Hello,

We film cricket for broadcasters and want a radio-controlled buggy that drives along the boundary and carries a steadied live camera. We would put 20 a year into service with our own crews.

It carries our box camera (110 long, 64 wide, 76 high, 1.05 kg, 1/4-20 UNC screw), its servo zoom lens (92 mm diameter, 110 long, 0.72 kg), and 0.2 kg of filters and microphone. Our video transmitter, 105 x 66 x 22 mm, goes along too; it has four M3 threads on 16 x 28 mm. At rest the lens should stand 400 to 550 mm above the grass.

It must reach 35 km/h on flat turf and turn round on a strip 3.5 m wide. The picture must hold while the buggy speeds up, brakes or corners at 0.4 g. The camera must pan without end, look 50° up and 40° down, and keep the horizon level on banks of 30°. A charge should last an hour of play. It needs 50 mm of clearance for the boundary rope, and it must not scar the outfield. It works on wet grass and in drizzle. If the radio drops out, it must stop by itself.

Two people lift it into a van: at most 22 kg, 800 mm long, 650 mm wide and 900 mm high with its aerial on. Crews fly to matches, so no single battery may exceed 100 Wh.

We aim at £9,000 a buggy for parts and shop work, without camera, lens and transmitter. Our maker is a general engineering firm that machines, welds, folds, bends and prints, and buys in castings, mouldings, forgings, springs, gears, heat treatment and circuit boards as needed.

Regards,
Head of Special Cameras

The designer's answer:

**Wet grass and a standing start**

I size the drive at the 22 kg limit. Pulling away at 0.4 g takes 22 x 9.81 x 0.4 = 86 N, and so does braking, which I leave to the motor. Evenly loaded, each axle carries 108 N at rest, and about 34 N shifts from one to the other, with a centre of mass that I estimate at 210 mm up. With rear drive only, braking would ask 86 N of tyres that carry 74 N: a friction of 1.2, which grass can't give. With the force shared equally between the axles, the lighter one needs 43 / 74 = 0.6, and the front more than that on pulling away, as head and drive batteries stand behind the middle. So it is four-wheel drive, though wet grass may still give less than 0.4 g.

Skid steering would be simplest, but it drags the tyres sideways across the outfield. I steer the front wheels. A motor in each wheel needs 86 x 0.085 / 4 = 1.8 N m before any drag. That means four large motors, all unsprung, and four controllers, and the price aim rules it out. One motor drives three differentials instead.

The tyres are bought, 170 mm in diameter and 122 wide, to spread the load on the turf. A 530 wheelbase and 396 track give 700 x 518 mm overall. The chassis plate's underside is 60 mm up.

The motor turns 800 rpm per volt. No battery may exceed 100 Wh, so one large pack is out; two of 77 Wh in series give 29.6 V. The reduction is 40/11 x 50/12 = 15.2. Unloaded, that is 800 x 29.6 / 15.2 = 1,560 rpm at the wheel, or 50 km/h, which leaves a margin over the 35 asked for load. Three newton metres at each wheel ask 12 / 15.2 = 0.79 N m of the motor, about 66 A before gear losses, under the 80 A fuse. The 111 A that the controller allows at peak must be checked against the fuse's time curve.

The bevel mesh works hardest. At peak the pinion carries 2.4 N m at a mean radius near 5 mm, so some 470 N on 7.5 mm of module 1 face. I buy those gears case-hardened. The 11-tooth motor pinion and its spur are module 1.5, hobbed from bar and hardened.

The servo gives 3.4 N m. A 32 mm crank and a 27 mm knuckle arm turn that into 3.4 x 27 / 32 = 2.9 N m at the kingpins. Rolling tyres need little of that; steering at a standstill on dry turf is to be tested. With 30° at the inner wheel, the turning circle is about 2.9 m over the outer tyre.

**Two lots of springs under one camera**

A stabilised head corrects angle. It does nothing about the whole camera being thrown up and down. Rubber mounts alone give a few millimetres, and an outfield has bumps of tens. So each corner has a lower arm, an upper link and a coil-over shock, and the deck has springs of its own.

A deck on four sprung posts would pitch under braking. I carry it on four equal arms 200 mm long, in two pairs 36 mm apart, which keep it level as it moves. At 0.4 g the head, about 6.8 kg and 219 mm above the pivots, makes 5.8 N m. Over the 36 mm gap that is some 80 N in each arm, against the 380 N or so that a 625 bearing is rated for at rest. Flat bars tie left and right together against sway. The deck can sink 44 mm and rise 16.

Its two springs are 9 N/mm. On the bumpers each is pressed 27 mm and gives 246 N, which the linkage turns into 170 N at the deck. Head and deck weigh about 83 N there, so another 40 N still leaves it off the bumpers. Six rubber mounts between two deck plates take the buzz.

All six shocks are one design, with three springs and push-on spacers to shorten the stroke where needed. That makes 120 alike a year, which helps the price.

**Holding the horizon**

Pan and tilt alone cannot level a picture on a 30° bank, so the head has pan, roll and tilt. Geared motors are smaller, but their backlash shows at long zoom. I use direct-drive torque motors, 50 x 20 mm, 0.8 N m rated and 2.0 peak, each with a magnetic encoder. All three joints share motor, bearings, cap, sleeve and nut. Rubber buffers stop roll and tilt 5° or more beyond their working range.

Direct drive needs balance. The camera slides in a slot to balance tilt, and the fork slides 4 mm each way to balance roll. Pan is harder: the roll motor and transmitter hang behind its axis. A steel tie on the front ends of the tubes, with a solid nose 21 mm thick, pulls the centre forward, yet it stays an estimated 20 mm behind. At 1 g sideways that is 6.8 x 9.81 x 0.020 = 1.33 N m, so the rated torque holds 0.60 g and the peak 1.5 g. With a nose of 3 mm the tie would be 0.34 kg lighter and the centre 26 mm behind; on a 30° bank the motor would then hold 0.83 N m, just over its rating.

Two bent tubes carry the roll joint. Fork, hood and camera, 3.6 kg, hang 187 mm ahead of the uprights: 6.6 N m on two sections of 375 mm³, or 9 MPa, and 35 MPa in a 4 g bump. Carbon would be lighter, but a mould for 40 bent tubes a year does not fit £9,000. Aluminium 20 x 1.5, bent soft and then aged, does: it yields near 240 MPa.

Feeding the head from the car would send 10 A for the motors through the pan joint. A capsule slip ring that fits the hollow shaft has six 2 A ways, three for each pole. The head therefore carries two 48 Wh camera batteries, and the ring passes only telemetry and a run line. The transmitter sits behind the roll joint, so video never crosses the pan joint. Leads run through the tilt shafts and fork tubes, and hang in slack loops round the roll joint.

**What twenty a year allows**

No moulding tool pays at this number. Covers, gear cases, suspension arms, rims and the hood are sintered in PA12. That lets me shape them freely with walls of 2 to 3 mm, but bearing seats and pivots must be cut to size afterwards. In the head's joint covers and battery mounts, steel sleeves carry the screws' pull, under which nylon would creep.

Frames, deck, towers and lift arms are laser-cut aluminium plate, drilled or bored afterwards. Motor housings are milled, because a bearing and a stator must share one axis. The front knuckle is milled aluminium too, since its kingpins and tie-rod ball each stand on a single screw. Shafts and shock parts are turned.

**Putting it together, and getting at it**

Differentials, shocks and hubs are built on the bench. The centre drive goes on the plate, then each axle slides into it as a unit. Steering, electrics, frames, deck and wheels follow. The head drops into a keyed socket and is held by one slotted nut, reached through the decks from below. A drive battery is unstrapped, tipped 27° and drawn out behind.

**Against the brief**

- Camera, lens and transmitter: met; all fit on their own threads.
- Filters and microphone: filters to be tested, with 9 mm between lens and window. Microphone met, by a printed clip on top of the hood with room for 200 mm of length, of which at most 70 may lie behind the clip's middle. Its rear corner then swings 129 mm from the tilt axis and passes the fork's clamp, which stands at 143; a microphone of 200 mm held by its middle would swing 148 and hit it. The brief gives no diameter; I draw 21 mm, and the clip is printed to suit. The microphone's own lead goes in by the hood's open back, while from a pan tube it would have to cross the roll and tilt joints. Even all 0.2 kg up there would ask only 0.2 x 9.81 x 0.098 = 0.19 N m of the tilt motor. How much of the fan it hears is to be tested.
- Lens height at rest: met, 480 mm.
- 35 km/h: not shown yet. Unloaded it takes 35 / 50 x 29.6 = 20.7 V, which leaves 8.9 V for load and a falling charge; the drag on turf is to be measured.
- Turning strip: met, about 2.9 m.
- Picture at 0.4 g: pan torque met, 0.53 of 0.8 N m with the car level; its lean in a corner uses part of the rest. Steadiness to be tested.
- Angles: met on level ground; endless pan, 80° up, 45° down, roll 45° each way. On a 30° bank the roll range is enough, and with the lens pointing down the slope 80 - 30 = 50° up are left, as asked; a tilt of 60° would leave 30°. With the lens pointing up the slope only 15° down are left at worst: missed there. That stays open: 40° would take 70° of tilt, where the lens looks at its own steel tie. The tie must move out of view, or the buyer must say whether 15° will do there; I have no answer yet. On such a bank the pan motor holds up to 1.33 x sin 30° = 0.67 N m, within its rating of 0.8.
- One hour: to be tested. The car may average 154 W. Camera, transmitter and fan take 25 W of the head's 96 Wh.
- Clearance: met at ride height: 60 - 50 = 10 mm to spare. Missed when braking or pulling away at 0.4 g: 17 N more on each front or rear wheel, at 1.3 N/mm, sinks the car by 13 mm at that axle and leaves 47 there. With the springs fully pressed only about 31 mm are left at the front axle, so a hard landing can touch the rope. The car needs stiffer springs or a higher plate; crossing the rope at speed is then to be tested.
- Turf marks and grip on wet grass: to be tested.
- Drizzle: to be tested. The controller box has a gasket, but the head's joints rely on narrow gaps and shielded bearings, and the hood is open behind for cooling air. The speed controller, fuse and switch stand uncovered on the plate, and need a cover or sealed types.
- Radio loss: the receiver's fail-safe brakes the car and cuts the head's motors; to be tested. On a slope nothing then holds the car: missed there, for want of the parking brake below.
- Mass: met, about 19.3 kg.
- Size: met; 700 long, 518 wide (about 560 at full lock), about 795 high.
- Batteries: met, 77 and 48 Wh.
- £9,000: not costed; parts and shop hours must be priced before release. Shared joints and shocks, aluminium tubes and the absence of moulds serve it.

There are three more weak spots, all still open. Braking is electric only, so nothing holds the car parked on a slope, and it could roll into someone. It needs a brake on the motor's shaft that holds all four wheels without current and closes once the car has stopped, after a lost signal too. At 22 kg on a 30° slope it must hold 22 x 9.81 x sin 30° x 0.085 / 15.2 = 0.60 N m. Behind the motor only 12 mm are free, so its place is still to be worked out. The open differentials share the force equally, so pointing up or down that slope the lighter axle would need a friction of 54 / 51 = 1.1: the centre differential must lock too. The head has no brakes and goes limp without power; it needs a lock on each joint. And the pan offset costs motor current in every corner, which must be counted into the hour's charge.

The model that follows doesn't have the parking brake yet, and I won't release it without one.

design.py (build123d, millimetres) builds the pieces and their assembly, and ends with product, the parts list, where each made piece names the folder of its shop programs. Part 1 of 5:

FILE: design.py
"""Radio-controlled broadcast camera buggy: a four-wheel-drive chassis, a sprung deck and a three-axis camera head.

The car points to +y. Each axle is laid out with +y toward the car's middle, the head with its lens toward -x.
"""
import math
from collections import defaultdict
from contextlib import contextmanager
from functools import cache

from build123d import *


# Wheels
TYRE_D, TYRE_W, TYRE_WALL = 170, 122, 3
TREAD_RIBS, RIB_W, RIB_H, RIB_SLANT = 17, 5.5, 2.5, 33
TRACK, WHEELBASE, KINGPIN_X = 396, 530, 165
AXLE_Z = TYRE_D / 2
WHEEL_MID = TRACK / 2 - KINGPIN_X  # sizes along a stub axle count from the kingpin
BEAD_OUT_R, BEAD_IN_R, BEAD_W = 44, 52, 51
HUB_BEARINGS, HUB_END = (11, 23), 29
HEX_AF, HEX_END, HEX_PIN_AT, RIM_WEB = 24, 41, 35.5, 6  # 24 mm wheel hex of fifth-scale cars

# Chassis
PLATE_Z, PLATE_T, PLATE_HALF_W, NOSE_HALF_W, TUB_HALF_L = 60, 4, 96, 36, 170
FLOOR = PLATE_Z + PLATE_T
FRAME_X, FRAME_T, FRAME_TOP = 86, 8, 100
FRAME_SCREWS_Y, GUARD_SCREWS_Y, GUARD_SCREW_Z = (-160, -55, 55, 160), (-140, 0, 140), 82
CASE_SCREWS, COVER_SCREWS = [(-25, 8), (25, 8)], [(-25, -12), (25, -12), (-14, -42), (14, -42)]
CASE_DOWEL, CASE_TIE, CASE_TIE_HEAD = (22, 119), (17.5, 70.5), 12  # (x, z) of the dowels and the lower screws that join case and cover
POST_X, POST_Y, CASE_TOP, TOP_SCREW = 30, 72, 138, (8, 7)
TRAY_AT, TRAY_SCREWS_Y, TRAY_FLOOR, TRAY_H, PACK = (56, -99), (-55, 55), 12, 24, (47, 139, 42)
CONTROLLER_AT, FUSE_AT, SWITCH_AT, RECEIVER_AT = (-63, 25), (-69, 97), (-66, 145), (51, 141)
CLIPS_AT, CLIP_WAY = [(-1, 82, 180), (6.5, 147.7, -90)], 8.7  # (x, y, angle) of the clips for the leads on the floor
PLUG, PLUG_AT = (21, 10, 10), 60  # on a drive battery
CONTROLLER_SCREWS, FUSE_SCREWS, SWITCH_SCREWS = (-30, 30), (-18, 18), (-10, 10)
RECEIVER_BOX, RECEIVER_SCREWS, LID_SCREWS = (58, 44, 28), [(-24, 17), (24, -17)], [(-24, -17), (24, 17)]
LID_SHOULDER, LID_H = 40, 64

# Drive line
DIFF_Z, DIFF_BEARING_AT, CUP_AT, CUP_BALL, CUP_SOCKET, CUP_PIN = 92, 14, 19.5, 16, 9, 5
DIFF_D, DIFF_POCKET, DIFF_ROOM, DIFF_SCREW_R, DIFF_LID = 32, 19, 7.1, 13.5, 11
SPIDERS, SPIDER_WASHER, SHIM = 4, 0.5, 0.3
BUSH_D, BUSH_L, CUP_SLOT, CUP_SLOT_AT, BALL_SLOT, BALL_SLOT_DEPTH = 10, 8, 3.5, 9.5, 3.2, 5.5
BUSH_AT = CUP_AT - 0.1 - BUSH_L
RING_TEETH, BEVEL_PINION_TEETH, SIDE_TEETH, SPIDER_TEETH = 50, 12, 16, 10
HALF_TURN = 180 * RING_TEETH / BEVEL_PINION_TEETH  # of the wheels, in degrees of the centre shafts
PINION_BEARINGS, PINION_CUP_AT = (27, 43), 48
SPUR_MODULE, SPUR_TEETH, PINION_TEETH, GEAR_SHIFT, BACKLASH = 1.5, 40, 11, 0.4, 0.12
SPUR_FACE, PINION_FACE, PINION_PIN = (1, DIFF_LID), (0, 12.5), -3.5
MOTOR_X = SPUR_MODULE * (SPUR_TEETH + PINION_TEETH) / 2
MOUNT_T, MOUNT_SCREWS_X, BLOCK_SCREWS_X, GEAR_GUARD_SCREWS = 8, (-20, 20, 56), (-14, 14), [(-38, 6), (55, 6)]
MOTOR_D, MOTOR_L, MOTOR_CIRCLE = 49, 85, 30
CENTRE_SHAFT_L = WHEELBASE / 2 - PINION_CUP_AT - CUP_SOCKET - CUP_AT - CUP_BALL
INNER_BALL = (CUP_AT + CUP_BALL, DIFF_Z)
WHEEL_SHAFT_L = math.dist(INNER_BALL, (KINGPIN_X, AXLE_Z))

# Suspension: points are (x, z)
INNER_PIN, HUB_PIN, HUB_EAR, LINK_INNER = (43, 76), (-17, -19), (-20, 36), (39, 126)
OUTER_PIN = (KINGPIN_X + HUB_PIN[0], AXLE_Z + HUB_PIN[1])
LINK_OUTER = (KINGPIN_X + HUB_EAR[0], AXLE_Z + HUB_EAR[1])
ARM_L = math.dist(INNER_PIN, OUTER_PIN)
ARM_DROOP = math.degrees(math.atan2(INNER_PIN[1] - OUTER_PIN[1], OUTER_PIN[0] - INNER_PIN[0]))
ARM_T, ARM_ROOT, ARM_EDGE, FORK_HALF_W, LUG_HALF_W, PLAY = 13, (-52, 34), -47, 22, 12, 0.3
CLIP_AT, CLIP_GROOVE = FORK_HALF_W + 0.1, 0.75  # for E-clips DIN 6799 4
BRACE_T, BRACE_SCREW, PIN_SEAT = 8, (25, 71.5), 4.5
TOWER_Y, TOWER_T, TOWER_SCREWS = -18, 5, [(19, 132), (30, 106)]
REAR = dict(shock_top=(77, 185), shock_on_arm=75, bar_on_arm=36, spring="Shock spring")
FRONT = dict(shock_top=(66, 193), shock_on_arm=49, bar_on_arm=17, spring="Front spring")
BAR_D, BAR_Y, BAR_Z, BAR_LEG, BAR_BEND, BAR_CLAMP_X, BAR_SCREW_Z = 3, -33, 101, 53, 6, 19, 94.5
BAR_LINK_Y, BAR_LINK_L, BAR_BALL_D, BAR_BALL_W, BAR_EAR = 14, 27, 6.8, 6, 9
BALL_W, LINK_REACH, LINK_GRIP, TURNBUCKLE_L, HANDS = 10, 22, 10, 82, ("", " LH")

# Shocks: heights count down from the upper eye on the body, up from the lower eye on the rod
SHOCK_OFFSET, SHOCK_SHORT, SHOCK_LONG = 18, 107, 141
SHOCK_Y = TOWER_Y - SHOCK_OFFSET
SHOCK_D, SHOCK_BORE, SHOCK_TOP, SHOCK_FLOOR, SHOCK_END, SHOCK_EYE_W = 22, 17, -10, -58, -72, 8
PISTON_AT, AIR_ROOM = SHOCK_LONG + SHOCK_FLOOR, (15, 1.5)
ROD_LEAD_D, ROD_LEAD_L, ROD_LEAD_RADII = 4.2, 1.2, (0.1, 2)  # the lead-in for the O-rings (ISO 3601-2) at the rod's shoulder
PISTON_WASHER = (7, 3.2, 0.5)  # ISO 7089 M3: it spreads that shoulder's load on the piston
TRAVEL_SPACER_BORE, TRAVEL_SPACER_CHAMFER = 4.92, 0.3
SPRING_AT, SPRING_L, BUMPER_AT, BUMPER_L, TRAVEL_SPACER = LINK_REACH + 3, 58, LINK_REACH + 6, 5, 4
COILS = {  # spacers: how many shorten the stroke at the bumper and under the piston
    "Shock spring": dict(outer=32, wire=2.8, turns=8, free=80, spacers=(0, 0)),  # 3.1 N/mm, 1.3 at a rear wheel
    "Front spring": dict(outer=33, wire=3.2, turns=6, free=69, spacers=(1, 2)),  # 6.6 N/mm, 1.3 at a front wheel
    "Deck spring": dict(outer=33, wire=3.5, turns=6.5, free=67, spacers=(1, 1)),  # 9 N/mm; the lift rises all the way down, to twice the weight of deck and head
}

# Steering
KNUCKLE_HALF_H, LUG_T, STEER_EYE, STEER_ARM_T = 21, 6, (-2, 27), 8
CRANK_L, HORN_L, CRANK_FOOT, DRAG_Z, DRAG_EYE, CRANK_T = 32, 24, 100, 106, (57.5, 36), 8
CRANK_Z = DRAG_Z + LUG_T + PLAY
CRANK_WASHER, CRANK_BOLT_HOLE = (9, 4.3, 0.8), 4.1  # ISO 7089 M4: two spread the load of the servo link's ball on the bellcrank
SERVO_AT, SERVO_TAB_Z, SERVO_HOLES, SERVO_MID = (-POST_X, WHEELBASE / 2 - POST_Y - 106), 99, (10, 48), 10
SERVO_MOUNT_SCREWS, STEER_LOCK = (-28, 28), 23  # 30 degrees at the inner wheel

# Sprung deck: points are (y, z)
LIFT_L, LIFT_ANGLE, LIFT_PIVOT, LIFT_GAP, LIFT_W, LIFT_T = 200, 15, (100, 164), 36, 22, 8
LIFT_X = FRAME_X + FRAME_T + 1
LIFT_BAR, LIFT_BAR_AT, LIFT_BAR_SCREW, LIFT_SHOCK_AT, LIFT_SHOCK_FOOT = (25, 12), 45, 7, 105, (-92, 99)
DECK_PIVOT = (LIFT_PIVOT[0] - LIFT_L * math.cos(math.radians(LIFT_ANGLE)), LIFT_PIVOT[1] + LIFT_L * math.sin(math.radians(LIFT_ANGLE)))
DECK_Z, DECK_T, ISOLATOR_D, ISOLATOR_H, ISOLATOR_R, ISOLATORS, TOP_T = 204, 8, 28, 20, 67, 6, 4
DECK_TOP = DECK_Z + DECK_T + ISOLATOR_H + TOP_T
DECK_SCREWS_Y = (-26, 20)
MOUNT_D, MOUNT_DISC_T, MOUNT_SCREW_R, NECK_D, NECK_TOP = 100, 6, 40, 30, 254
SPIGOT_D, KEY_Z, TIE_DOWN, TIE_DOWN_END, TIE_NUT = 20, 250, 15, 230, (25, 5)  # the head is keyed in its mount and drawn down by a lock nut KM2 (M15 x 1)

# Camera head
PAN_Y, PAN_POSE, TILT_POSE, LENS_Z, TILT_X = -85, 12, 6, 474, -21
TUBE_D, TUBE_WALL, TUBE_Y, TUBE_Z, TUBE_BEND, TUBE_FRONT, TUBE_TOP, TIE_COLLAR, TIE_NOSE = 20, 1.5, 40, 296, 70, -85, 496, (9, 12), 21
ROLL_FACE, FORK_D, FORK_WALL, ELBOW_AT, ELBOW_REACH, ELBOW_HALF, ELBOW_SCREW = 149, 18, 1.5, 10, (30, 24), 12, 17
FORK_NOSE, FORK_CAP_L, FORK_EAR, FORK_CLIP_AT, FORK_CLIP_ANGLE, FORK_HOLE_AT, FORK_HOLE_D = -13, 36, 8.5, 47, 150, 71, 5
CROSS_HOLE_Y, CROSS_HOLE_D, DOWEL_AT, LEAD_WAY = 38, 10, 13, ((0, -3, -1), (0, -18, -9))
FORK_SHIFT, FORK_TRIM = 5, 4  # the fork sits off the roll shaft's middle to balance the tilt motor, and slides so far each way
ROLL_RANGE, TILT_RANGE = (-45, 45), (-45, 80)

# One direct-drive joint serves pan, roll and tilt; heights count from its output face
JOINT_W, JOINT_R, JOINT_L, JOINT_SCREW, CAP_TOP, COVER_TOP = 56, 15, 35, 21, 38, 45
STATOR_D, STATOR_AT, STATOR_L, AIR_GAP_D, SLEEVE_D, SHAFT_D, SHAFT_BORE = 50, 10, 20, 35, 20, 17, 10
JOINT_BEARINGS, JOINT_BEARING_W, WAVE_SPRING, SLIP_SEAT, NUT_L, MAGNET_AT, MAGNET = (2, 31), 5, 1, 26.02, 7, 38.4, (30, 20, 4)
HEAD_D, HEAD_L, HEAD_SCREW, CLAMP_GAP, CLAMP_SCREW, TUBE_CAP_T = 36, 15, (7, 13.5), 0.5, (15, 13.5), 13.5
LEAD_NOTCH, ENCODER_D, ENCODER_BORE, ENCODER_T, ENCODER_SCREW_Y = (4, 22.5, 30), 50, 31, 1, 20  # the notch: width, inner end, floor
THERMISTOR_SOCKET = (20, -120)  # radius and angle on the encoder board
TILT_SCREW, IDLER_L, FOOT_AT, FOOT_SCREW = (19, 11), 18, 6.5, (20, 13)
STOP_R, STOP_SLEEVE, STOP_D, STOP_TOP, STOP_BEYOND = 24.5, (7, 11), 12, 15, 5  # rubber buffers meet the fork's tubes so many degrees beyond the ranges
SLEEVE_OD, COVER_SLEEVE, MOUNT_SLEEVE = 4.5, 5, 2  # steel sleeves carry the screws' preload through nylon
FORK_AT = HEAD_L + CLAMP_GAP
PAN_FACE, TUBE_X, FORK_X = TUBE_Z - JOINT_L / 2, ROLL_FACE + JOINT_L / 2, ROLL_FACE - FORK_AT

# Hood, about the tilt axis
BAND_HALF_L, BAND_HALF_W, BAND_TOP, BAND_BOTTOM, BAND_CORNER, BAND_WALL, BAND_DISC_D = 14, 83, 82, -82, 24, 3, 68
SLEEVE_R, HOOD_FRONT, HOOD_WALL, SEAM, WINDOW_D, WINDOW_T = 75, -130, 2.5, 0.2, 116, 2
HOOD_SCREW_X, HOOD_SCREWS_Z = 9, (-51, -33, 33, 51)
LUG_SCREW, LUG_DEPTH = (20, 63, -77), 3.5  # (x, y, z) of the screws that hold the shells beside the chin
HOOD_HUMPS = [(106, 15, 62), (119, 10, 51)]  # end, half width and top of the steps over the camera's plugs
HOOD_REAR = [  # x, half width, top, bottom, corner
    (BAND_HALF_L + SEAM, BAND_HALF_W, BAND_TOP, BAND_BOTTOM, BAND_CORNER), (24, 83, 81, -82, 25), (37, 82, 77, -81, 32), (65, 70, 67, -77, 38),
    (76, 65, 63, -65, 32), (103, 51, 56, -58, 25), (108, 48, 49, -46, 22), (117, 42, 44, -32, 20)]
TILT_FACE = BAND_HALF_W - BAND_WALL
FORK_Y = TILT_FACE + FORK_AT
CHIN, CHIN_SCREW = (26, 33, -98), (8, 27.5)
MIC_D, MIC_Z, MIC_SCREW_Y = 21, 98, 18
FAN, FAN_Z = (40, 10), -94.5
CAMERA, CAMERA_AT, CAMERA_PLATE_T, SENSOR_X = (110, 64, 76), (-5, 0, 6), 6, 79  # it stands where it balances the tilt axis
CAMERA_BASE, CAMERA_SCREW_X = CAMERA_AT[2] - CAMERA[2] / 2, CAMERA_AT[0] + 52
CAMERA_PLATE_Z = CAMERA_BASE - CAMERA_PLATE_T

# What the pan link carries
BOX_Z, BOX_HALF_H, BOX_HALF_W, BOX_DEPTH, BOX_SCREW = 401, 43, 29.5, 17, (39.5, 20)
BOX_ROOM, BOX_FLOOR, GASKET_T, LID_RIM, BUTTON_AT, SEAL = (36, 27), 14.5, 2, 1, (14, -6), (7, 33, 12)
MAIN_BOARD, MAIN_SCREW, BOARD_SPACER, BOARD_T = (70, 52), (31, 22), 4, 1.6
HEAT_PAD = ((-30, 30), (-15, -2))  # under the motors' drivers
BOARD_AT = BOX_FLOOR - BOARD_SPACER
SOCKETS = {  # a lead's diameter, its hole (y, z) in the box's seal, and the middle (x, y) of its socket on the controller board
    "battery 1": (4.5, (6.4, 4.4), (-28, 1)), "battery 2": (4.5, (12.6, 4.4), (-28, 10)),
    "pan motor": (3, (-8.4, 4), (-21, -19)), "roll motor": (3, (-3.8, 4), (0, -19)), "tilt motor": (3, (-13.2, 9.8), (21, -19)),
    "pan encoder": (2, (-5.4, 9.8), (-21, 22)), "roll encoder": (2, (-13.4, 4), (-10, 22)), "tilt encoder": (1.5, (-9.2, 9.8), (1, 22)),
    "transmitter": (3.5, (1, 4), (30, 2)), "camera": (3, (13.2, 9.8), (30, 12)), "inertial sensor": (2, (8.8, 9.8), (12, 22)),
    "receiver": (2, (3.6, 9.8), (20.5, 15)), "telemetry": (2, (-1, 9.8), (10, 15))}
BUTTON_SOCKET = (22, 22)
HEAD_PACK, HEAD_PACK_Z, PACK_MOUNT_Y, PACK_MOUNT_T = (90, 34, 69), 288, TUBE_Y + CLAMP_GAP + TUBE_CAP_T, 10
RAIL_W, RAIL_T, RAIL_HALF_H, PACK_MOUNT_HALF_L, NOTCH, CONTACT_D, CONTACT_Z, RAIL_KEY = 30, 6, 22, 46, 4, 12, 274, (7.5, 10, 2)
SENDER, SENDER_LEAN, SENDER_AT, SENDER_FOOT, SENDER_SCREWS = (105, 66, 22), 4, 47.5, -26, [(56, -14), (56, 14), (72, -14), (72, 14)]
SOCKET_AT, SOCKET_Y, ANTENNA_LEAN, TNC_D, TNC_PITCH = 6, 16, 6.5, 11.11, 0.907  # TNC connector, 7/16-28 UNEF

X, Y, Z = Vector(1, 0, 0), Vector(0, 1, 0), Vector(0, 0, 1)
CUT = Mode.SUBTRACT
SIDES = (-1, 1)
PITCH = {2: 0.4, 2.5: 0.45, 3: 0.5, 4: 0.7, 5: 0.8, 10: 1.5}
CLEAR = {2: 2.4, 2.5: 2.9, 3: 3.4, 4: 4.5, 5: 5.5}
PILOT = {2: 1.6, 3: 2.4, 4: 3.2}  # for thread-forming screws in nylon
BEARINGS = {"625": (5, 8.5, 16, 5), "688": (8, 10.6, 16, 5), "6801": (12, 14.9, 21, 5), "6803": (17, 19.9, 26, 5), "6901": (12, 15.8, 24, 6)}
TIGHT, SEAT_TIGHT, GLUE_GAP = 0.02, 0.01, 0.06  # interference of pins, and of bearings in metal (M7); play of bearings that are glued into nylon
LEAD_IN, CASE_SEAT_W = 0.5, BEARINGS["6801"][3] + SHIM
HOLES = []  # the drilled holes of the pieces built so far, for their programs


# ---------------------------------------------------------------- features

def facing(at, way, x=None):
    """The place at a point whose z runs along way."""
    return Plane(origin=at, z_dir=way, x_dir=x).location


def corners(u, v):
    return [(a * u, b * v) for a in SIDES for b in SIDES]


def around(r, count, start=0):
    return [(r * math.cos(math.radians(start + 360 * k / count)), r * math.sin(math.radians(start + 360 * k / count))) for k in range(count)]


def both_sides(half):
    """A symmetric outline from its right half."""
    return half + [(-p[0], *p[1:]) for p in reversed(half)]


def outline(points, plane=Plane.XY):
    """A sketch through points (u, v), or (u, v, radius) at a round corner."""
    with BuildSketch() as sketch:
        Polygon(*[p[:2] for p in points], align=None)
        for u, v, r in (p for p in points if len(p) == 3):
            fillet(sketch.vertices().sort_by_distance((u, v, 0))[0], r)
    face = sketch.face()
    return plane * (face if face.normal_at().Z > 0 else -face)


def across(y):
    """The sketch plane (x, z) at y; it is extruded toward -y."""
    return Plane.XZ.offset(-y)


def turn(points, at=Location(), mode=Mode.ADD):
    """Revolves a profile of (diameter, z), or (diameter, z, radius), about the z of a place."""
    add(at * Solid.revolve(outline([(p[0] / 2, *p[1:]) for p in points], Plane.XZ), 360, Axis.Z), mode=mode)


def block(xs, ys, zs, mode=Mode.ADD, r=0, along=Axis.Z):
    spans = [sorted(span) for span in (xs, ys, zs)]
    box = Solid.make_box(*(b - a for a, b in spans), Plane(origin=[a for a, b in spans]))
    add(box.fillet(r, box.edges().filter_by(along)) if r else box, mode=mode)


def rod(d, at, way, length, mode=Mode.ADD):
    add(Solid.make_cylinder(d / 2, length, Plane(origin=at, z_dir=way)), mode=mode)


def hexagon(across_flats, z=0):
    return outline(around(across_flats / math.sqrt(3), 6), Plane.XY.offset(z))


def drill(d, at, way, depth, blind=False, sink=0, ream=False):
    """A drilled hole; a blind one ends in the drill's point, and sink is the diameter of a countersink."""
    mouth = [(sink, 0), (d, (sink - d) / 2)] if sink else [(d, 0)]
    turn([(0, 0), *mouth, (d, depth), (0, depth + 0.3 * d * blind)], facing(at, way), CUT)
    HOLES.append(dict(d=d, at=tuple(at), along=tuple(way), depth=depth, blind=blind, sink=sink, ream=ream))


def tap(size, at, way, depth, blind=True):
    """A metric thread; a blind one is drilled three pitches deeper."""
    core, extra = round(size - PITCH[size], 2), 3 * PITCH[size]
    end = [(core, depth), (core, depth + extra), (0, depth + extra + 0.3 * core)] if blind else [(0, depth)]
    turn([(0, 0), (size, 0), (size, depth), *end], facing(at, way), CUT)
    HOLES.append(dict(d=core, at=tuple(at), along=tuple(way), depth=depth + extra * blind, blind=blind, tap=size, tap_depth=depth))


def pin_hole(d, at, way, depth):
    drill(d - TIGHT, at, way, depth, ream=True)


def seat(size, glued=False):
    """The bore for a bearing's outer ring."""
    return round(BEARINGS[size][2] + (GLUE_GAP if glued else -SEAT_TIGHT), 2)


def lead_in(d, at, way):
    """The chamfer at the mouth of a seat."""
    turn([(0, 0), (d + 2 * LEAD_IN, 0), (d, LEAD_IN), (0, LEAD_IN)], facing(at, way), CUT)


def pilot(size, at, way, depth):
    rod(PILOT[size], at, way, depth, CUT)


def spur_teeth(teeth, shift, z):
    """The outline of an involute gear, with a tooth on +x."""
    pressure, pitch_r = math.radians(20), SPUR_MODULE * teeth / 2
    base, root, tip = pitch_r * math.cos(pressure), pitch_r + (shift - 1.25) * SPUR_MODULE, pitch_r + (shift + 1) * SPUR_MODULE
    thick = SPUR_MODULE * (math.pi / 2 + 2 * shift * math.tan(pressure)) - BACKLASH

    def flank(r):
        roll = math.acos(min(base / r, 1))
        return thick / (2 * pitch_r) + math.tan(pressure) - pressure - math.tan(roll) + roll

    def at(r, angle):
        return Vector(r * math.cos(angle), r * math.sin(angle), z)

    foot, step, edges = root + 0.3 * SPUR_MODULE, 2 * math.pi / teeth, []
    rows = [(root, flank(foot) + 0.22 * SPUR_MODULE / root), *((r, flank(r)) for r in (foot + (tip - foot) * k / 4 for k in range(5)))]
    for mid in (k * step for k in range(teeth)):
        rise, fall = [at(r, mid - a) for r, a in rows], [at(r, mid + a) for r, a in reversed(rows)]
        edges += [Edge.make_spline(rise), Edge.make_three_point_arc(rise[-1], at(tip, mid), fall[0]), Edge.make_spline(fall),
                  Edge.make_three_point_arc(fall[-1], at(root, mid + step / 2), at(root, mid + step - rows[0][1]))]
    return Face(Wire(edges))


def bevel_teeth(teeth, mate, shift, face, back):
    """Straight bevel teeth of module 1 with their apex at the origin and a tooth on +x; back closes the blank's profile."""
    pressure, cone, reach = math.radians(20), math.atan2(teeth, mate), math.hypot(teeth, mate) / 2
    base = math.asin(math.sin(cone) * math.cos(pressure))
    root, tip = cone - math.atan((1.25 - shift) / reach), cone + math.atan((0.9 + shift) / reach)

    def unrolled(a):
        a = max(a, base)
        return math.acos(min(math.cos(a) / math.cos(base), 1)) / math.sin(base) - math.acos(min(math.tan(base) / math.tan(a), 1))

    half = (math.pi / 2 + 2 * shift * math.tan(pressure) - 1.5 * BACKLASH) / teeth + unrolled(cone)
    rows = [(a, half - unrolled(a)) for a in (root, (root + 2 * cone) / 3, (2 * cone + tip) / 3, tip)]
    star = [(math.tan(a), 2 * math.pi * k / teeth + s * w) for k in range(teeth) for s in SIDES for a, w in rows[::-s]]
    low, high = (reach - face) * math.cos(tip) * 0.9, reach * 1.05 * math.cos(root)
    ends = [Wire.make_polygon([(z * t * math.cos(a), z * t * math.sin(a), z) for t, a in star]) for z in (low, high)]

    def on(distance, a):
        return 2 * distance * math.sin(a) / math.cos(a - cone), distance * math.cos(a) / math.cos(a - cone)

    toe, heel = on(reach - face, root - 0.01), on(reach, root - 0.01)
    with BuildPart() as gear:
        add(Solid.make_loft(ends, ruled=True))
        turn([(0, toe[1]), toe, on(reach - face, tip + 0.01), on(reach, tip + 0.01), heel, (0, heel[1])], mode=Mode.INTERSECT)
        turn([(0, heel[1]), heel, *back])
    return gear.part


# ---------------------------------------------------------------- chassis

AXLES = {"rear": Pos(0, -WHEELBASE / 2, 0), "front": Pos(0, WHEELBASE / 2, 0) * Rot(0, 0, 180)}


def on_axles(points):
    return [(way * x, way * (y - WHEELBASE / 2)) for way in (1, -1) for x, y in points]


# The countersunk screws that come up through the chassis plate
PLATE_SCREWS = {
    "cases": on_axles(CASE_SCREWS + COVER_SCREWS),
    "centre": [(x, DIFF_BEARING_AT + MOUNT_T / 2) for x in MOUNT_SCREWS_X] + [(x, -DIFF_BEARING_AT - MOUNT_T / 2) for x in BLOCK_SCREWS_X],
    "gear guard": GEAR_GUARD_SCREWS,
    "posts": on_axles([(s * POST_X, POST_Y) for s in SIDES]),
    "servo": [(SERVO_AT[0], SERVO_AT[1] + SERVO_MID + y) for y in SERVO_MOUNT_SCREWS],
    "frames": [(s * (FRAME_X + FRAME_T / 2), y) for s in SIDES for y in FRAME_SCREWS_Y],
    "trays": [(s * TRAY_AT[0], TRAY_AT[1] + y) for s in SIDES for y in TRAY_SCREWS_Y],
    "electrics": [(x, y + dy) for (x, y), holes in ((CONTROLLER_AT, CONTROLLER_SCREWS), (FUSE_AT, FUSE_SCREWS), (SWITCH_AT, SWITCH_SCREWS)) for dy in holes],
    "clips": [(x, y) for x, y, _ in CLIPS_AT],
    "receiver": [(RECEIVER_AT[0] + x, RECEIVER_AT[1] + y) for x, y in RECEIVER_SCREWS],
}


def make_chassis_plate():
    end, neck = WHEELBASE / 2 - ARM_ROOT[0] + BRACE_T, WHEELBASE / 2 - ARM_ROOT[1] - BRACE_T - 4
    front = [(PLATE_HALF_W, TUB_HALF_L, 12), (NOSE_HALF_W, neck, 15), (NOSE_HALF_W, end, 6)]
    with BuildPart() as plate:
        extrude(outline(both_sides([(x, -y, r) for x, y, r in reversed(front)] + front)), PLATE_T)
        block((-16, 16), (SPUR_FACE[0] - 0.8, SPUR_FACE[1] + 0.8), (0, PLATE_T), CUT, r=3)  # the spur dips into this window
        for x, y in sum(PLATE_SCREWS.values(), []):
            drill(CLEAR[4], (x, y, 0), Z, PLATE_T, sink=9.2)
    return plate.part


def make_side_frame():
    """Drawn in (y, z) of the car. It carries the lift arms and the foot of their shock."""
    (y, z), (foot_y, foot_z) = LIFT_PIVOT, LIFT_SHOCK_FOOT
    with BuildPart() as frame:
        extrude(outline([(-TUB_HALF_L, FLOOR), (TUB_HALF_L, FLOOR), (TUB_HALF_L, FRAME_TOP - 10, 5), (y + 26, FRAME_TOP, 12), (y + 11, z + 11, 10), (y - 11, z + 11, 10),
                         (y - 30, FRAME_TOP, 12), (foot_y + 18, FRAME_TOP, 8), (foot_y + 6, foot_z + 8, 6), (foot_y - 6, foot_z + 8, 6), (foot_y - 18, FRAME_TOP, 8),
                         (-TUB_HALF_L, FRAME_TOP, 8)]), FRAME_T)
        for ends in ((-128, -66), (-44, -12), (12, 44), (66, 128)):  # lightening slots behind the guard
            block(ends, (FLOOR + 9, FRAME_TOP - 11), (0, FRAME_T), CUT, r=6)
        extrude(outline([(y - 17, FRAME_TOP - 2, 4), (y + 15, FRAME_TOP - 2, 4), (y + 10, z - LIFT_GAP - 10, 4), (y - 12, z - LIFT_GAP - 10, 4)]), FRAME_T, mode=CUT)
        for size, u, v in [(5, y, z), (5, y, z - LIFT_GAP), (4, foot_y, foot_z), *((4, u, GUARD_SCREW_Z) for u in GUARD_SCREWS_Y)]:
            tap(size, (u, v, FRAME_T), -Z, FRAME_T, blind=False)
        for u in FRAME_SCREWS_Y:
            tap(4, (u, FLOOR, FRAME_T / 2), Y, 10)
    return frame.part


def make_side_guard():
    inner, outer, top, half_l, wall = FRAME_X + FRAME_T, 119, 90, 165, 3
    with BuildPart() as guard:
        extrude(outline([(inner, FLOOR), (outer - 9, FLOOR, 3), (outer, FLOOR + 9, 3), (outer, top - 8, 3), (outer - 6, top, 3), (inner, top)], across(half_l)), 2 * half_l)
        extrude(outline([(inner, -half_l), (inner + 8, -half_l, 4), (outer + 1, 24 - half_l, 20), (outer + 1, half_l - 24, 20), (inner + 8, half_l, 4), (inner, half_l)]), top, mode=Mode.INTERSECT)
        for s in SIDES:  # hollow toward the frame
            block((inner - 5, outer - wall - 3), (s * 8, s * (GUARD_SCREWS_Y[2] - 8)), (FLOOR + wall + 1, top - wall), CUT, r=4, along=Axis.Y)
        for y in GUARD_SCREWS_Y:
            rod(CLEAR[4], (inner, y, GUARD_SCREW_Z), X, 5, CUT)
            rod(8.4, (inner + 5, y, GUARD_SCREW_Z), X, outer - inner, CUT)
    return guard.part


def gear_housing(depth, flange):
    """One half of an axle's housing, on the side of y that depth and flange point to."""
    half_w, foot_w, foot_top, hump_d = 21, 31, 77, 59
    ears = both_sides([(half_w, FLOOR), (half_w, 101), (36, 101, 4), (36, 111, 4), (25, CASE_TOP, 5)])
    with BuildPart() as half:
        rod(2 * half_w, (-half_w, 0, DIFF_Z), X, 2 * half_w)
        rod(hump_d, (-1, 0, DIFF_Z), X, 17)
        block((-foot_w, foot_w), (0, depth), (FLOOR, foot_top), r=2, along=Axis.Y)
        extrude(outline(ears, across(0)), -flange)
        block((-50, 50), (0, 2 * depth), (FLOOR, CASE_TOP), Mode.INTERSECT)
        for s in SIDES:
            pilot(4, (s * BRACE_SCREW[0], depth, BRACE_SCREW[1]), -Y * math.copysign(1, depth), 14)
    return half.part


def differential_room():
    """The room of the differential, its ring gear, its bearings and the shims that set the mesh"""
    bore, lip, ring = DIFF_D + 3, 17.5, BEARINGS["6801"][2]
    a, b = DIFF_BEARING_AT, DIFF_BEARING_AT + CASE_SEAT_W
    turn([(0, -24), (lip, -24), (lip, -b), (ring, -b), (ring, -a), (bore, -a), (bore, 1.5), (53, 1.5), (53, 12.5), (bore, 12.5), (bore, a), (ring, a), (ring, b), (lip, b), (lip, 24), (0, 24)],
         facing((0, 0, DIFF_Z), X), CUT)


def make_gear_case():
    (near, far), ring, width = PINION_BEARINGS, seat("688", glued=True), BEARINGS["688"][3]
    with BuildPart() as case:
        add(gear_housing(ARM_ROOT[1], 14))
        rod(23, (0, 10, DIFF_Z), Y, far + width - 10)
        block((-6, 6), (10, ARM_ROOT[1]), (FLOOR, DIFF_Z))
        differential_room()
        turn([(0, 0), (ring + 1, 0), (ring + 1, near - 1), (ring, near), (ring, near + width), (13, near + width), (13, far), (ring, far), (ring, far + width), (0, far + width)], facing((0, 0, DIFF_Z), Y), CUT)
        lead_in(ring, (0, far + width, DIFF_Z), -Y)
        for s in SIDES:
            for x, z in TOWER_SCREWS:
                pilot(4, (s * x, 0, z), Y, 14)
            pilot(4, (s * TOP_SCREW[0], TOP_SCREW[1], CASE_TOP), -Z, 12)
            pin_hole(3, (s * CASE_DOWEL[0], 0, CASE_DOWEL[1]), Y, 14)
            rod(CLEAR[3], (s * CASE_TIE[0], 0, CASE_TIE[1]), Y, CASE_TIE_HEAD, CUT)
            rod(6.2, (s * CASE_TIE[0], CASE_TIE_HEAD, CASE_TIE[1]), Y, ARM_ROOT[1], CUT)
        for x, y in CASE_SCREWS:
            pilot(4, (x, y, FLOOR), Z, 13)
    return case.part


def make_gear_cover():
    with BuildPart() as cover:
        add(gear_housing(ARM_ROOT[0], TOWER_Y + TOWER_T))
        for s in SIDES:  # bosses for the anti-roll bar
            block((s * (BAR_CLAMP_X - 4), s * (BAR_CLAMP_X + 4)), (BAR_Y, -10), (BAR_SCREW_Z - 6, BAR_Z + 6), r=3.5, along=Axis.Y)
        differential_room()
        rod(BAR_D + PLAY, (-40, BAR_Y, BAR_Z), X, 80, CUT)
        for s in SIDES:
            pilot(3, (s * BAR_CLAMP_X, BAR_Y, BAR_SCREW_Z), Y, 10)
            pilot(3, (s * CASE_TIE[0], 0, CASE_TIE[1]), -Y, 15)
            drill(3.02, (s * CASE_DOWEL[0], 0, CASE_DOWEL[1]), -Y, -TOWER_Y - TOWER_T, sink=3.8, ream=True)
            for x, z in TOWER_SCREWS:
                rod(CLEAR[4], (s * x, 0, z), -Y, 20, CUT)
        for x, y in COVER_SCREWS:
            pilot(4, (x, y, FLOOR), Z, 13)
    return cover.part


def shock_tower(top):
    """Drawn in (x, z) of its axle."""
    x, z = top
    with BuildPart() as tower:
        extrude(outline(both_sides([(24, 120, 6), (24, 100, 2), (42, 100, 4), (47, 134, 20), (x - 12, z - 20, 20), (x + 8, z - 5, 4), (x + 6, z + 10, 3), (x - 19, z + 3, 20)])), TOWER_T)
        extrude(outline(both_sides([(10, z - 33, 5), (41, z - 15, 2.5), (41, z - 10, 2.5)])), TOWER_T, mode=CUT)
        for s in SIDES:
            for u, v in (top, *TOWER_SCREWS):
                drill(CLEAR[4], (s * u, v, TOWER_T), -Z, TOWER_T)
            drill(CLEAR[4], (s * LINK_INNER[0], LINK_INNER[1], TOWER_T), -Z, TOWER_T)
    return tower.part


def make_rear_tower():
    return shock_tower(REAR["shock_top"])


def make_front_tower():
    return shock_tower(FRONT["shock_top"])


def make_pin_brace():
    """Drawn in (x, z) of its axle; the arms lie against z = 0."""
    (x, z), (screw_x, screw_z) = INNER_PIN, BRACE_SCREW
    with BuildPart() as brace:
        extrude(outline(both_sides([(x - 11, screw_z - 5.5, 6), (x + 8, z - 7.5, 6), (x + 8, z + 7.5, 6), (x - 6, z + 7.5, 6), (x - 14, screw_z + 5.5, 6)])), BRACE_T)
        block((-screw_x + 6, screw_x - 6), (screw_z - 3.5, screw_z + 3.5), (BRACE_T - 1.5, BRACE_T), CUT, r=3)
        for s in SIDES:
            rod(6.1, (s * x, z, 0), Z, PIN_SEAT + 0.5, CUT)  # sockets of the hinge pins
            drill(CLEAR[4], (s * screw_x, screw_z, 0), Z, BRACE_T)
    return brace.part


def make_top_plate():
    """Ties the top of a gear case to two posts on the chassis"""
    with BuildPart() as plate:
        extrude(outline(both_sides([(TOP_SCREW[0] + 9, 1, 4), (POST_X + 9, POST_Y + 8, 7)])), PLATE_T)
        extrude(outline(both_sides([(5, 20, 4), (POST_X - 9, POST_Y - 4, 5)])), PLATE_T, mode=CUT)
        for s in SIDES:
            for x, y in (TOP_SCREW, (POST_X, POST_Y)):
                drill(CLEAR[4], (s * x, y, PLATE_T), -Z, PLATE_T)
    return plate.part


def make_post():
    """Stands on the chassis plate; at the front a bellcrank turns on it"""
    foot, top = CRANK_FOOT - FLOOR, CASE_TOP - FLOOR
    with BuildPart() as post:
        turn([(0, 0), (11, 0), (12, 0.5), (12, foot), (8, foot), (8, top - 0.5), (7, top), (0, top)])
        tap(4, (0, 0, 0), Z, 10)
        tap(4, (0, 0, top), -Z, 10)
    return post.part


# ---------------------------------------------------------------- suspension and steering

def lower_arm(axle):
    """Along x from its inner pin. It is the same both ways up, and so serves left and right."""
    shock, bar, (back, ahead) = axle["shock_on_arm"], axle["bar_on_arm"], (ARM_ROOT[0] + PLAY, ARM_ROOT[1] - PLAY)
    waist, level, ear = min(shock + 28, ARM_L - 9), Plane.XY.offset(-ARM_T / 2), BAR_LINK_Y + BAR_BALL_W / 2
    with BuildPart() as arm:
        extrude(outline([(0, back), (12, back, 10), (22, ARM_EDGE, 10), (shock + 9, ARM_EDGE, 5), (waist, -FORK_HALF_W, 5), (ARM_L, -FORK_HALF_W),
                         (ARM_L, FORK_HALF_W), (waist - 6, FORK_HALF_W, 20), (12, ahead, 20), (0, ahead)], level), ARM_T)
        rod(15, (0, back, 0), Y, ahead - back)
        rod(ARM_T, (ARM_L, -FORK_HALF_W, 0), Y, 2 * FORK_HALF_W)
        for window in ([(12, -42, 3), (shock - 18, -40, 3), (shock - 18, -21, 3), (12, -21, 3)], [(12, -7, 3), (58, -7, 2), (12, 26, 3)], [(69, -7, 3), (ARM_L - 16, -7, 3), (ARM_L - 16, 15, 3), (32, 22, 1.5)]):
            extrude(outline(window, level), ARM_T, mode=CUT)
        block((bar - 9.5, bar + 9.5), (-8, ear + BAR_EAR + 1), (-ARM_T / 2, ARM_T / 2))  # boss of the anti-roll bar's link
        block((ARM_L - 9, ARM_L + 9), (-LUG_HALF_W - PLAY, LUG_HALF_W + PLAY), (-9, 9), CUT)
        block((shock - 12, shock + 8), (SHOCK_Y - BALL_W / 2, SHOCK_Y + BALL_W / 2), (-9, 9), CUT, r=1)
        for y, way in ((back, Y), (ahead, -Y)):
            drill(6.2, (0, y, 0), way, (ahead - back) / 2)
        drill(5.2, (ARM_L, -FORK_HALF_W, 0), Y, 2 * FORK_HALF_W)
        rod(4.2, (shock, ARM_EDGE, 0), Y, SHOCK_Y - ARM_EDGE, CUT)
        pilot(4, (shock, SHOCK_Y, 0), Y, 18)
        block((bar - 6.5, bar + 6.5), (BAR_LINK_Y - BAR_BALL_W / 2, ear), (-9, 9), CUT, r=1)
        rod(CLEAR[3], (bar, ear, 0), Y, BAR_EAR, CUT)
        rod(6.2, (bar, ear + BAR_EAR, 0), Y, 10, CUT)
        pilot(3, (bar, BAR_LINK_Y, 0), -Y, 15)
    return arm.part


def make_rear_arm():
    return lower_arm(REAR)


def make_front_arm():
    return lower_arm(FRONT)


def upright():
    """The web that joins the lower pin to the upper link, about the wheel's joint"""
    with BuildPart() as web:
        block((-22, -14), (-LUG_HALF_W, LUG_HALF_W), (HUB_PIN[1], HUB_EAR[1]))
        rod(11, (HUB_PIN[0], -LUG_HALF_W, HUB_PIN[1]), Y, 2 * LUG_HALF_W)
        rod(12, (HUB_EAR[0], -LUG_HALF_W, HUB_EAR[1]), Y, 2 * LUG_HALF_W)
    return web.part


def upright_holes():
    block((-30, -13), (-6, 6), (-10, 12), CUT, r=3, along=Axis.X)
    block((-30, -10), (-BALL_W / 2, BALL_W / 2), (HUB_EAR[1] - 8, HUB_EAR[1] + 8), CUT)
    drill(5.2, (HUB_PIN[0], -LUG_HALF_W, HUB_PIN[1]), Y, 2 * LUG_HALF_W)
    rod(4.2, (HUB_EAR[0], -LUG_HALF_W, HUB_EAR[1]), Y, 2 * LUG_HALF_W, CUT)


def wheel_bearing_seats(start, glued):
    (inner, outer), ring, width = HUB_BEARINGS, seat("6901", glued), BEARINGS["6901"][3]
    turn([(0, start), (ring + 0.6, start), (ring + 0.6, inner - 0.5 * glued), (ring, inner), (ring, inner + width), (20, inner + width), (20, outer), (ring, outer), (ring, HUB_END), (0, HUB_END)], facing((0, 0, 0), X), CUT)
    lead_in(ring, (HUB_END, 0, 0), -X)


def make_rear_hub():
    with BuildPart() as hub:
        add(upright())
        rod(33, (-5, 0, 0), X, HUB_END + 5)
        extrude(outline([(-15, -23), (0, -19), (18, -14), (18, 14), (-15, 28)], across(LUG_HALF_W - 2)), 2 * LUG_HALF_W - 4)
        upright_holes()
        wheel_bearing_seats(-30, glued=True)
        block((-30, -5), (-LUG_HALF_W, LUG_HALF_W), (-8.5, 8.5), CUT)  # blunts the edges where the bore breaks out of the web
    return hub.part


def make_hub_carrier():
    with BuildPart() as carrier:
        add(upright())
        for s in SIDES:
            level = Plane.XY.offset(s * (KNUCKLE_HALF_H + PLAY + LUG_T / 2))
            extrude(outline([(-19, -LUG_HALF_W), (-12, -LUG_HALF_W), (7.5, -6.5, 6), (7.5, 6.5, 6), (-12, LUG_HALF_W), (-19, LUG_HALF_W)], level), LUG_T / 2, both=True)
        upright_holes()
        for s in SIDES:
            drill(7.2, (0, 0, s * (KNUCKLE_HALF_H + PLAY + LUG_T)), -s * Z, LUG_T)
    return carrier.part


def make_knuckle():
    """Of metal, as both kingpins and the tie rod's ball stand on it by single screws."""
    (x, y), back, side, arm = STEER_EYE, -6, 16, STEER_ARM_T / 2
    upper = [(y + 6, arm, 2), (side, arm, 6.5), (6, KNUCKLE_HALF_H, 4), (-6, KNUCKLE_HALF_H, 4), (-side, 8, 8)]
    with BuildPart() as knuckle:
        extrude(outline(upper + [(u, -v, r) for u, v, r in reversed(upper)], Plane.YZ.offset(back)), HUB_END - back)
        wheel_bearing_seats(back, glued=False)
        for s in SIDES:
            tap(4, (0, 0, s * KNUCKLE_HALF_H), -s * Z, 9, blind=False)
        tap(4, (x, y, arm), -Z, STEER_ARM_T, blind=False)
    return knuckle.part


def make_pivot_bush():
    """Kingpin and drag-bar pivot: the screw clamps it, and the lug turns under its flange"""
    length = LUG_T + 2 * PLAY
    with BuildPart() as bush:
        turn([(4.2, 0), (6.4, 0), (6.95, 0.3), (6.95, length), (11, length), (11, length + 1.4), (4.2, length + 1.4)])
    return bush.part


def make_hinge_pin():
    return dowel(6, ARM_ROOT[1] - ARM_ROOT[0] + 2 * PIN_SEAT)


def make_hub_pin():
    end = [(5, CLIP_AT), (4, CLIP_AT), (4, CLIP_AT + CLIP_GROOVE), (5, CLIP_AT + CLIP_GROOVE), (5, CLIP_AT + 2), (4.4, CLIP_AT + 2.3), (0, CLIP_AT + 2.3)]
    with BuildPart() as pin:
        turn([(d, -z) for d, z in reversed(end)] + end)
    return pin.part


def make_turnbuckle():
    """Thread M5, left-handed at the end +z."""
    half = TURNBUCKLE_L / 2
    with BuildPart() as link:
        turn([(0, -half), (3.8, -half), (5, 0.6 - half), (5, -4), (7, -3), (7, 3), (5, 4), (5, half - 0.6), (3.8, half), (0, half)])
        drill(2.5, (-3.5, 0, 0), X, 7)  # for the pin that turns it
    return link.part


def spacer(d, bore, length, nose=None):
    with BuildPart() as sleeve:
        turn([(bore, 0), (d, 0), *([(d, 2), (nose, length)] if nose else [(d, length)]), (bore, length)])
    return sleeve.part


def make_link_spacer():
    return spacer(10, 4.2, -(TOWER_Y + TOWER_T) - BALL_W / 2, nose=7)

def make_bar_clamp():
    """About the bar, which runs along x; its face lies on z = 0."""
    drop = BAR_SCREW_Z - BAR_Z
    with BuildPart() as clamp:
        block((-4, 4), (drop - 6, 6), (0, 4), r=3.5)
        rod(BAR_D + PLAY, (-4, 0, 0), X, 8, CUT)
        rod(CLEAR[3], (0, drop, 0), Z, 4, CUT)
    return clamp.part


def arm_point(along):
    """(x, z) of a point on a right-hand lower arm."""
    c, s = math.cos(math.radians(ARM_DROOP)), math.sin(math.radians(ARM_DROOP))
    return INNER_PIN[0] + along * c, INNER_PIN[1] - along * s


def bar_eye(axle):
    x, z = arm_point(axle["bar_on_arm"])
    return x, z + BAR_LINK_L


def anti_roll_bar(axle):
    half = bar_eye(axle)[0]
    with BuildPart() as bar:
        with BuildLine() as path:
            FilletPolyline((-half, BAR_LEG), (-half, 0), (half, 0), (half, BAR_LEG), radius=BAR_BEND)
        with BuildSketch(Plane((-half, BAR_LEG, 0), z_dir=Y)):
            Circle(BAR_D / 2)
        sweep(path=path.line)
    return bar.part


def make_rear_bar():
    return anti_roll_bar(REAR)


def make_front_bar():
    return anti_roll_bar(FRONT)


def crank(levers):
    """A bellcrank about its post, with z as in the car"""
    with BuildPart() as part:
        rod(15, (0, 0, CRANK_FOOT), Z, CASE_TOP - CRANK_FOOT - 0.5)
        for length, angle in levers:
            level = Plane(Pos(0, 0, CRANK_Z) * Rot(0, 0, angle))
            extrude(outline([(0, -7), (length + 5.5, -5.2, 4.8), (length + 5.5, 5.2, 4.8), (0, 7)], level), CRANK_T)
            pilot(4, level.from_local_coords((length, 0, 0)), Z, CRANK_T)
        drill(8.2, (0, 0, CRANK_FOOT), Z, CASE_TOP - CRANK_FOOT)
    return part.part


def make_bellcrank():
    """The servo link's ball stands on a washer that lies flush in the short lever, and is bolted through"""
    top, (washer_d, _, washer_t) = CRANK_Z + CRANK_T, CRANK_WASHER
    with BuildPart() as part:
        add(crank([(CRANK_L, -90), (HORN_L, 0)]))
        rod(washer_d + 5, (HORN_L, 0, top), -Z, washer_t, CUT)
        drill(CRANK_BOLT_HOLE, (HORN_L, 0, CRANK_Z), Z, CRANK_T - washer_t)
    return part.part


def make_idler_crank():
    return crank([(CRANK_L, -90)])


def make_drag_bar():
    (x, y), pivot_y = DRAG_EYE, POST_Y - CRANK_L
    with BuildPart() as bar:
        extrude(outline(both_sides([(POST_X + 4, pivot_y - 8, 10), (x + 5.5, y - 5.5, 5), (x + 5.5, y + 5.5, 5), (POST_X + 4, pivot_y + 8, 10)])), LUG_T)
        for s in SIDES:
            drill(7, (s * POST_X, pivot_y, LUG_T), -Z, LUG_T, ream=True)
            tap(4, (s * x, y, LUG_T), -Z, LUG_T, blind=False)
    return bar.part


def make_servo_mount():
    """For a standard servo: holes 48 by 10"""
    top = SERVO_TAB_Z - FLOOR
    with BuildPart() as mount:
        block((-10, 10), (-33, 33), (0, 4), r=3)
        for s in SIDES:
            block((-10, 10), (s * 20.7, s * 33), (0, top), r=2)
        for y in SERVO_MOUNT_SCREWS:
            pilot(4, (0, y, 0), Z, 13)
        for x, y in corners(SERVO_HOLES[0] / 2, SERVO_HOLES[1] / 2):
            pilot(3, (x, y, top), -Z, 11)
    return mount.part


# ---------------------------------------------------------------- shocks

def make_shock_body():
    """Thread M22 x 1 for cap and collar, M12 x 1 for the guide."""
    top, end = SHOCK_TOP, SHOCK_END
    with BuildPart() as body:
        turn([(SHOCK_BORE + 0.6, top), (20.6, top), (20.6, top - 2), (SHOCK_D, top - 2.7), (SHOCK_D, top - 46), (20.4, top - 46.8), (20.4, end + 1), (18.4, end),
              (12, end), (12, end + 5.5), (11, end + 5.5), (11, end + 7.3), (8.4, end + 7.3), (8.4, SHOCK_FLOOR - 2),  # seal pocket
              (5.3, SHOCK_FLOOR - 2), (5.3, SHOCK_FLOOR), (SHOCK_BORE, SHOCK_FLOOR), (SHOCK_BORE, top - 0.5)])
    return body.part


def make_shock_cap():
    mouth, floor, eye_d = SHOCK_TOP - 10, SHOCK_TOP + 1, 13
    with BuildPart() as cap:
        turn([(0, floor + AIR_ROOM[1]), (AIR_ROOM[0], floor + AIR_ROOM[1]), (AIR_ROOM[0], floor), (21, floor), (21, mouth + 8), (SHOCK_D, mouth + 8), (SHOCK_D, mouth), (25, mouth), (26, mouth + 0.5), (26, mouth + 4), (25, mouth + 4.5), (25, floor + 1),
              (21, floor + 3), (eye_d, floor + 3), (eye_d, eye_d / 2, 5), (0, eye_d / 2)])
        for s in SIDES:
            block((-9, 9), (s * SHOCK_EYE_W / 2, s * 9), (floor + 3, 9), CUT)
        drill(7, (0, -SHOCK_EYE_W / 2, 0), Y, SHOCK_EYE_W, ream=True)
    return cap.part


def make_shock_collar():
    """The spring bears on z = 0."""
    with BuildPart() as collar:
        turn([(SHOCK_D, 4), (32, 4), (33, 3.5), (33, 0), (25.6, 0), (25.6, -2.5), (24.6, -3), (SHOCK_D, -3)])
    return collar.part


def make_shock_guide():
    end = SHOCK_END
    with BuildPart() as guide:  # screws in after the two O-rings
        turn([(5.1, end - 2), (16, end - 2), (16, end), (10.6, end), (10.6, end + 1.5), (12, end + 1.5), (12, end + 4.9), (10.8, end + 5.5), (8.3, end + 5.5), (8.3, end + 7.6), (5.1, end + 7.6)])
    return guide.part


def make_shock_rod():
    low, stub, (edge_r, blend_r) = LINK_REACH - LINK_GRIP, PISTON_AT + 9, ROD_LEAD_RADII
    with BuildPart() as shaft:  # M5 for the ball link, M3 for the piston's nut
        turn([(0, low), (3.8, low), (5, low + 0.6), (5, PISTON_AT - ROD_LEAD_L, blend_r), (ROD_LEAD_D, PISTON_AT, edge_r), (3, PISTON_AT), (3, stub - 0.4), (2.2, stub), (0, stub)])
    return shaft.part


def make_shock_piston():
    recess, depth = PISTON_WASHER[0] + PLAY, PISTON_WASHER[2]
    with BuildPart() as piston:
        turn([(3.1, depth), (recess, depth), (recess, 0), (SHOCK_BORE - 0.7, 0), (SHOCK_BORE - 0.1, 0.3), (SHOCK_BORE - 0.1, 4), (3.1, 4)])
        for x, y in around(6, 4):
            drill(1.5, (x, y, 4), -Z, 4)
    return piston.part


def make_spring_seat():
    with BuildPart() as cup:
        turn([(5.1, LINK_REACH), (29, LINK_REACH), (33, LINK_REACH + 2), (33, SPRING_AT), (25.6, SPRING_AT), (25.6, BUMPER_AT - 0.5), (24.6, BUMPER_AT), (5.1, BUMPER_AT)])
    return cup.part


def coil_spring(name):
    outer, wire = COILS[name]["outer"], COILS[name]["wire"]
    return spacer(outer, outer - 2 * wire, SPRING_L)


def make_shock_spring():
    return coil_spring("Shock spring")


def make_front_spring():
    return coil_spring("Front spring")


def make_deck_spring():
    return coil_spring("Deck spring")


def stroke(spring):
    """The shortest and the longest length of the shock that has this spring."""
    outside, inside = COILS[spring]["spacers"]
    return SHOCK_SHORT + outside * TRAVEL_SPACER, SHOCK_LONG - inside * TRAVEL_SPACER


def make_travel_spacer():
    with BuildPart() as sleeve:
        add(spacer(9, TRAVEL_SPACER_BORE, TRAVEL_SPACER))
        chamfer(sleeve.edges().filter_by(GeomType.CIRCLE).group_by(SortBy.RADIUS)[0], TRAVEL_SPACER_CHAMFER)
    return sleeve.part


def make_shock_standoff():
    shoulder = SHOCK_OFFSET - SHOCK_EYE_W / 2 - 0.1
    with BuildPart() as standoff:
        turn([(4.2, 0), (12, 0), (12, 2), (9.5, shoulder), (6.95, shoulder), (6.95, shoulder + SHOCK_EYE_W - 0.1), (6.35, shoulder + SHOCK_EYE_W + 0.2), (4.2, shoulder + SHOCK_EYE_W + 0.2)])
    return standoff.part


# ---------------------------------------------------------------- drive line

def differential_hub(face, way):
    """The profile from a differential's side out to its journal, and back along the bore to the O-ring's recess."""
    points = [(14.5, face), (14.5, DIFF_BEARING_AT), (12, DIFF_BEARING_AT), (12, CUP_AT - 0.4), (11.4, CUP_AT - 0.1), (BUSH_D - TIGHT, CUP_AT - 0.1), (BUSH_D - TIGHT, BUSH_AT), (9, BUSH_AT), (9, DIFF_ROOM + 1.9), (10.5, DIFF_ROOM + 1.9), (10.5, DIFF_ROOM)]
    return [(d, way * z) for d, z in points]


def make_differential_cup():
    """The spiders' washers bear on the four flats of its pocket."""
    half = DIFF_POCKET / 2
    with BuildPart() as cup:
        turn([(0, -DIFF_ROOM), (0, DIFF_ROOM), (DIFF_D - 0.65, DIFF_ROOM), (DIFF_D - 0.05, DIFF_ROOM - 0.3), (DIFF_D - 0.05, 1 - DIFF_LID), (DIFF_D - 2, -DIFF_LID), *differential_hub(DIFF_LID, -1)])
        block((-half, half), (-half, half), (-DIFF_ROOM, DIFF_ROOM), CUT, r=6)
        for way in (X, Y):
            pin_hole(3, -way * DIFF_D / 2, way, DIFF_D)
        for x, y in around(DIFF_SCREW_R, 4, 45):
            tap(2.5, (x, y, DIFF_ROOM), -Z, 7.5)
    return cup.part


def make_spider_block():
    """Sits on the long cross pin and carries the inner ends of the two short ones."""
    with BuildPart() as hub:
        turn([(0, -3), (9, -3), (9, 2.7), (8.4, 3), (0, 3)])
        for way in (X, Y):
            drill(3.05, -4.5 * way, way, 9, ream=True)
    return hub.part


def make_spur_gear():
    """Closes the centre differential."""
    low, high = SPUR_FACE
    with BuildPart() as gear:
        extrude(spur_teeth(SPUR_TEETH, -GEAR_SHIFT, low), high - low, dir=Z)
        rod(DIFF_D, (0, 0, low), Z, high - low, CUT)
        turn([(DIFF_D, DIFF_ROOM), (DIFF_D, high), *differential_hub(high, 1)])
        for x, y in around(DIFF_SCREW_R, 4, 45):
            drill(CLEAR[2.5], (x, y, high), -Z, high - DIFF_ROOM)
    return gear.part


def make_motor_pinion():
    low, high = PINION_FACE
    with BuildPart() as gear:
        extrude(spur_teeth(PINION_TEETH, GEAR_SHIFT, low), high - low, dir=Z)
        rod(13.8, (0, 0, low), -Z, 7)
        rod(8, (0, 0, high), -Z, high + 7, CUT)
        pin_hole(3, (-6.9, 0, PINION_PIN), X, 13.8)
    return gear.part


def make_drive_cup():
    """At full droop its flared mouth clears the wheel shaft, and its slot's floor the pin, by 1 mm and more."""
    end = CUP_BALL + 7
    with BuildPart() as cup:
        turn([(8, 0), (10.4, 0), (10.4, 1), (15, 1), (16, 1.5), (16, end - 0.3), (15.4, end), (13.6, end), (11.2, end - 3.5), (11.2, CUP_SOCKET), (8, CUP_SOCKET)])
        block((-9, 9), (-CUP_SLOT / 2, CUP_SLOT / 2), (CUP_SLOT_AT, end), CUT)
        pin_hole(3, (0, -8, CUP_PIN), Y, 16)
    return cup.part


def make_shaft_coupling():
    """Pinned to a bevel pinion and to its centre shaft."""
    end = CUP_SOCKET + 2 * CUP_PIN
    with BuildPart() as sleeve:
        turn([(8.03, 0), (10.4, 0), (10.4, 1), (15, 1), (16, 1.5), (16, end - 0.5), (15, end), (8.6, end), (8.03, end - 0.3)])
        for z in (CUP_PIN, CUP_SOCKET + CUP_PIN):
            pin_hole(3, (0, -8, z), Y, 16)
    return sleeve.part


def ball_end(d, z, neck):
    """A ball that runs into the 6 mm shaft, which lies toward neck, by a cone of 45 degrees."""
    r = d / 2 / math.sqrt(2)
    add(Pos(0, 0, z) * Solid.make_sphere(d / 2))
    add(Solid.make_cone(r, 3, r - 3, Plane(origin=(0, 0, z + neck * r), z_dir=neck * Z)))


def make_centre_shaft():
    with BuildPart() as shaft:
        add(dowel(8, CENTRE_SHAFT_L + 5))
        pin_hole(3, (0, -4, CUP_PIN), Y, 8)
        pin_hole(3, (-4, 0, CENTRE_SHAFT_L), X, 8)
    return shaft.part


def make_shaft_ball():
    """Centres a centre shaft in its cup; the drive pin goes through both."""
    with BuildPart() as ball:
        Sphere(5.5)
        block((-6, 6), (-6, 6), (-2.8, 2.8), Mode.INTERSECT)
        rod(8.03, (0, 0, -3), Z, 6, CUT)
        pin_hole(3, (-5.5, 0, 0), X, 11)
    return ball.part


def make_wheel_shaft():
    with BuildPart() as shaft:
        rod(6, (0, 0, 0), Z, WHEEL_SHAFT_L)
        ball_end(11, 0, 1)
        ball_end(15, WHEEL_SHAFT_L, -1)
        block((-8, 8), (-8, 8), (-3.8, WHEEL_SHAFT_L + 5.3), Mode.INTERSECT)
        block((-BALL_SLOT / 2, BALL_SLOT / 2), (-8, 8), (WHEEL_SHAFT_L - BALL_SLOT_DEPTH, WHEEL_SHAFT_L + 8), CUT)
        pin_hole(3, (-5.5, 0, 0), X, 11)
        drill(7, (-7.5, 0, WHEEL_SHAFT_L), X, 15, ream=True)
    return shaft.part
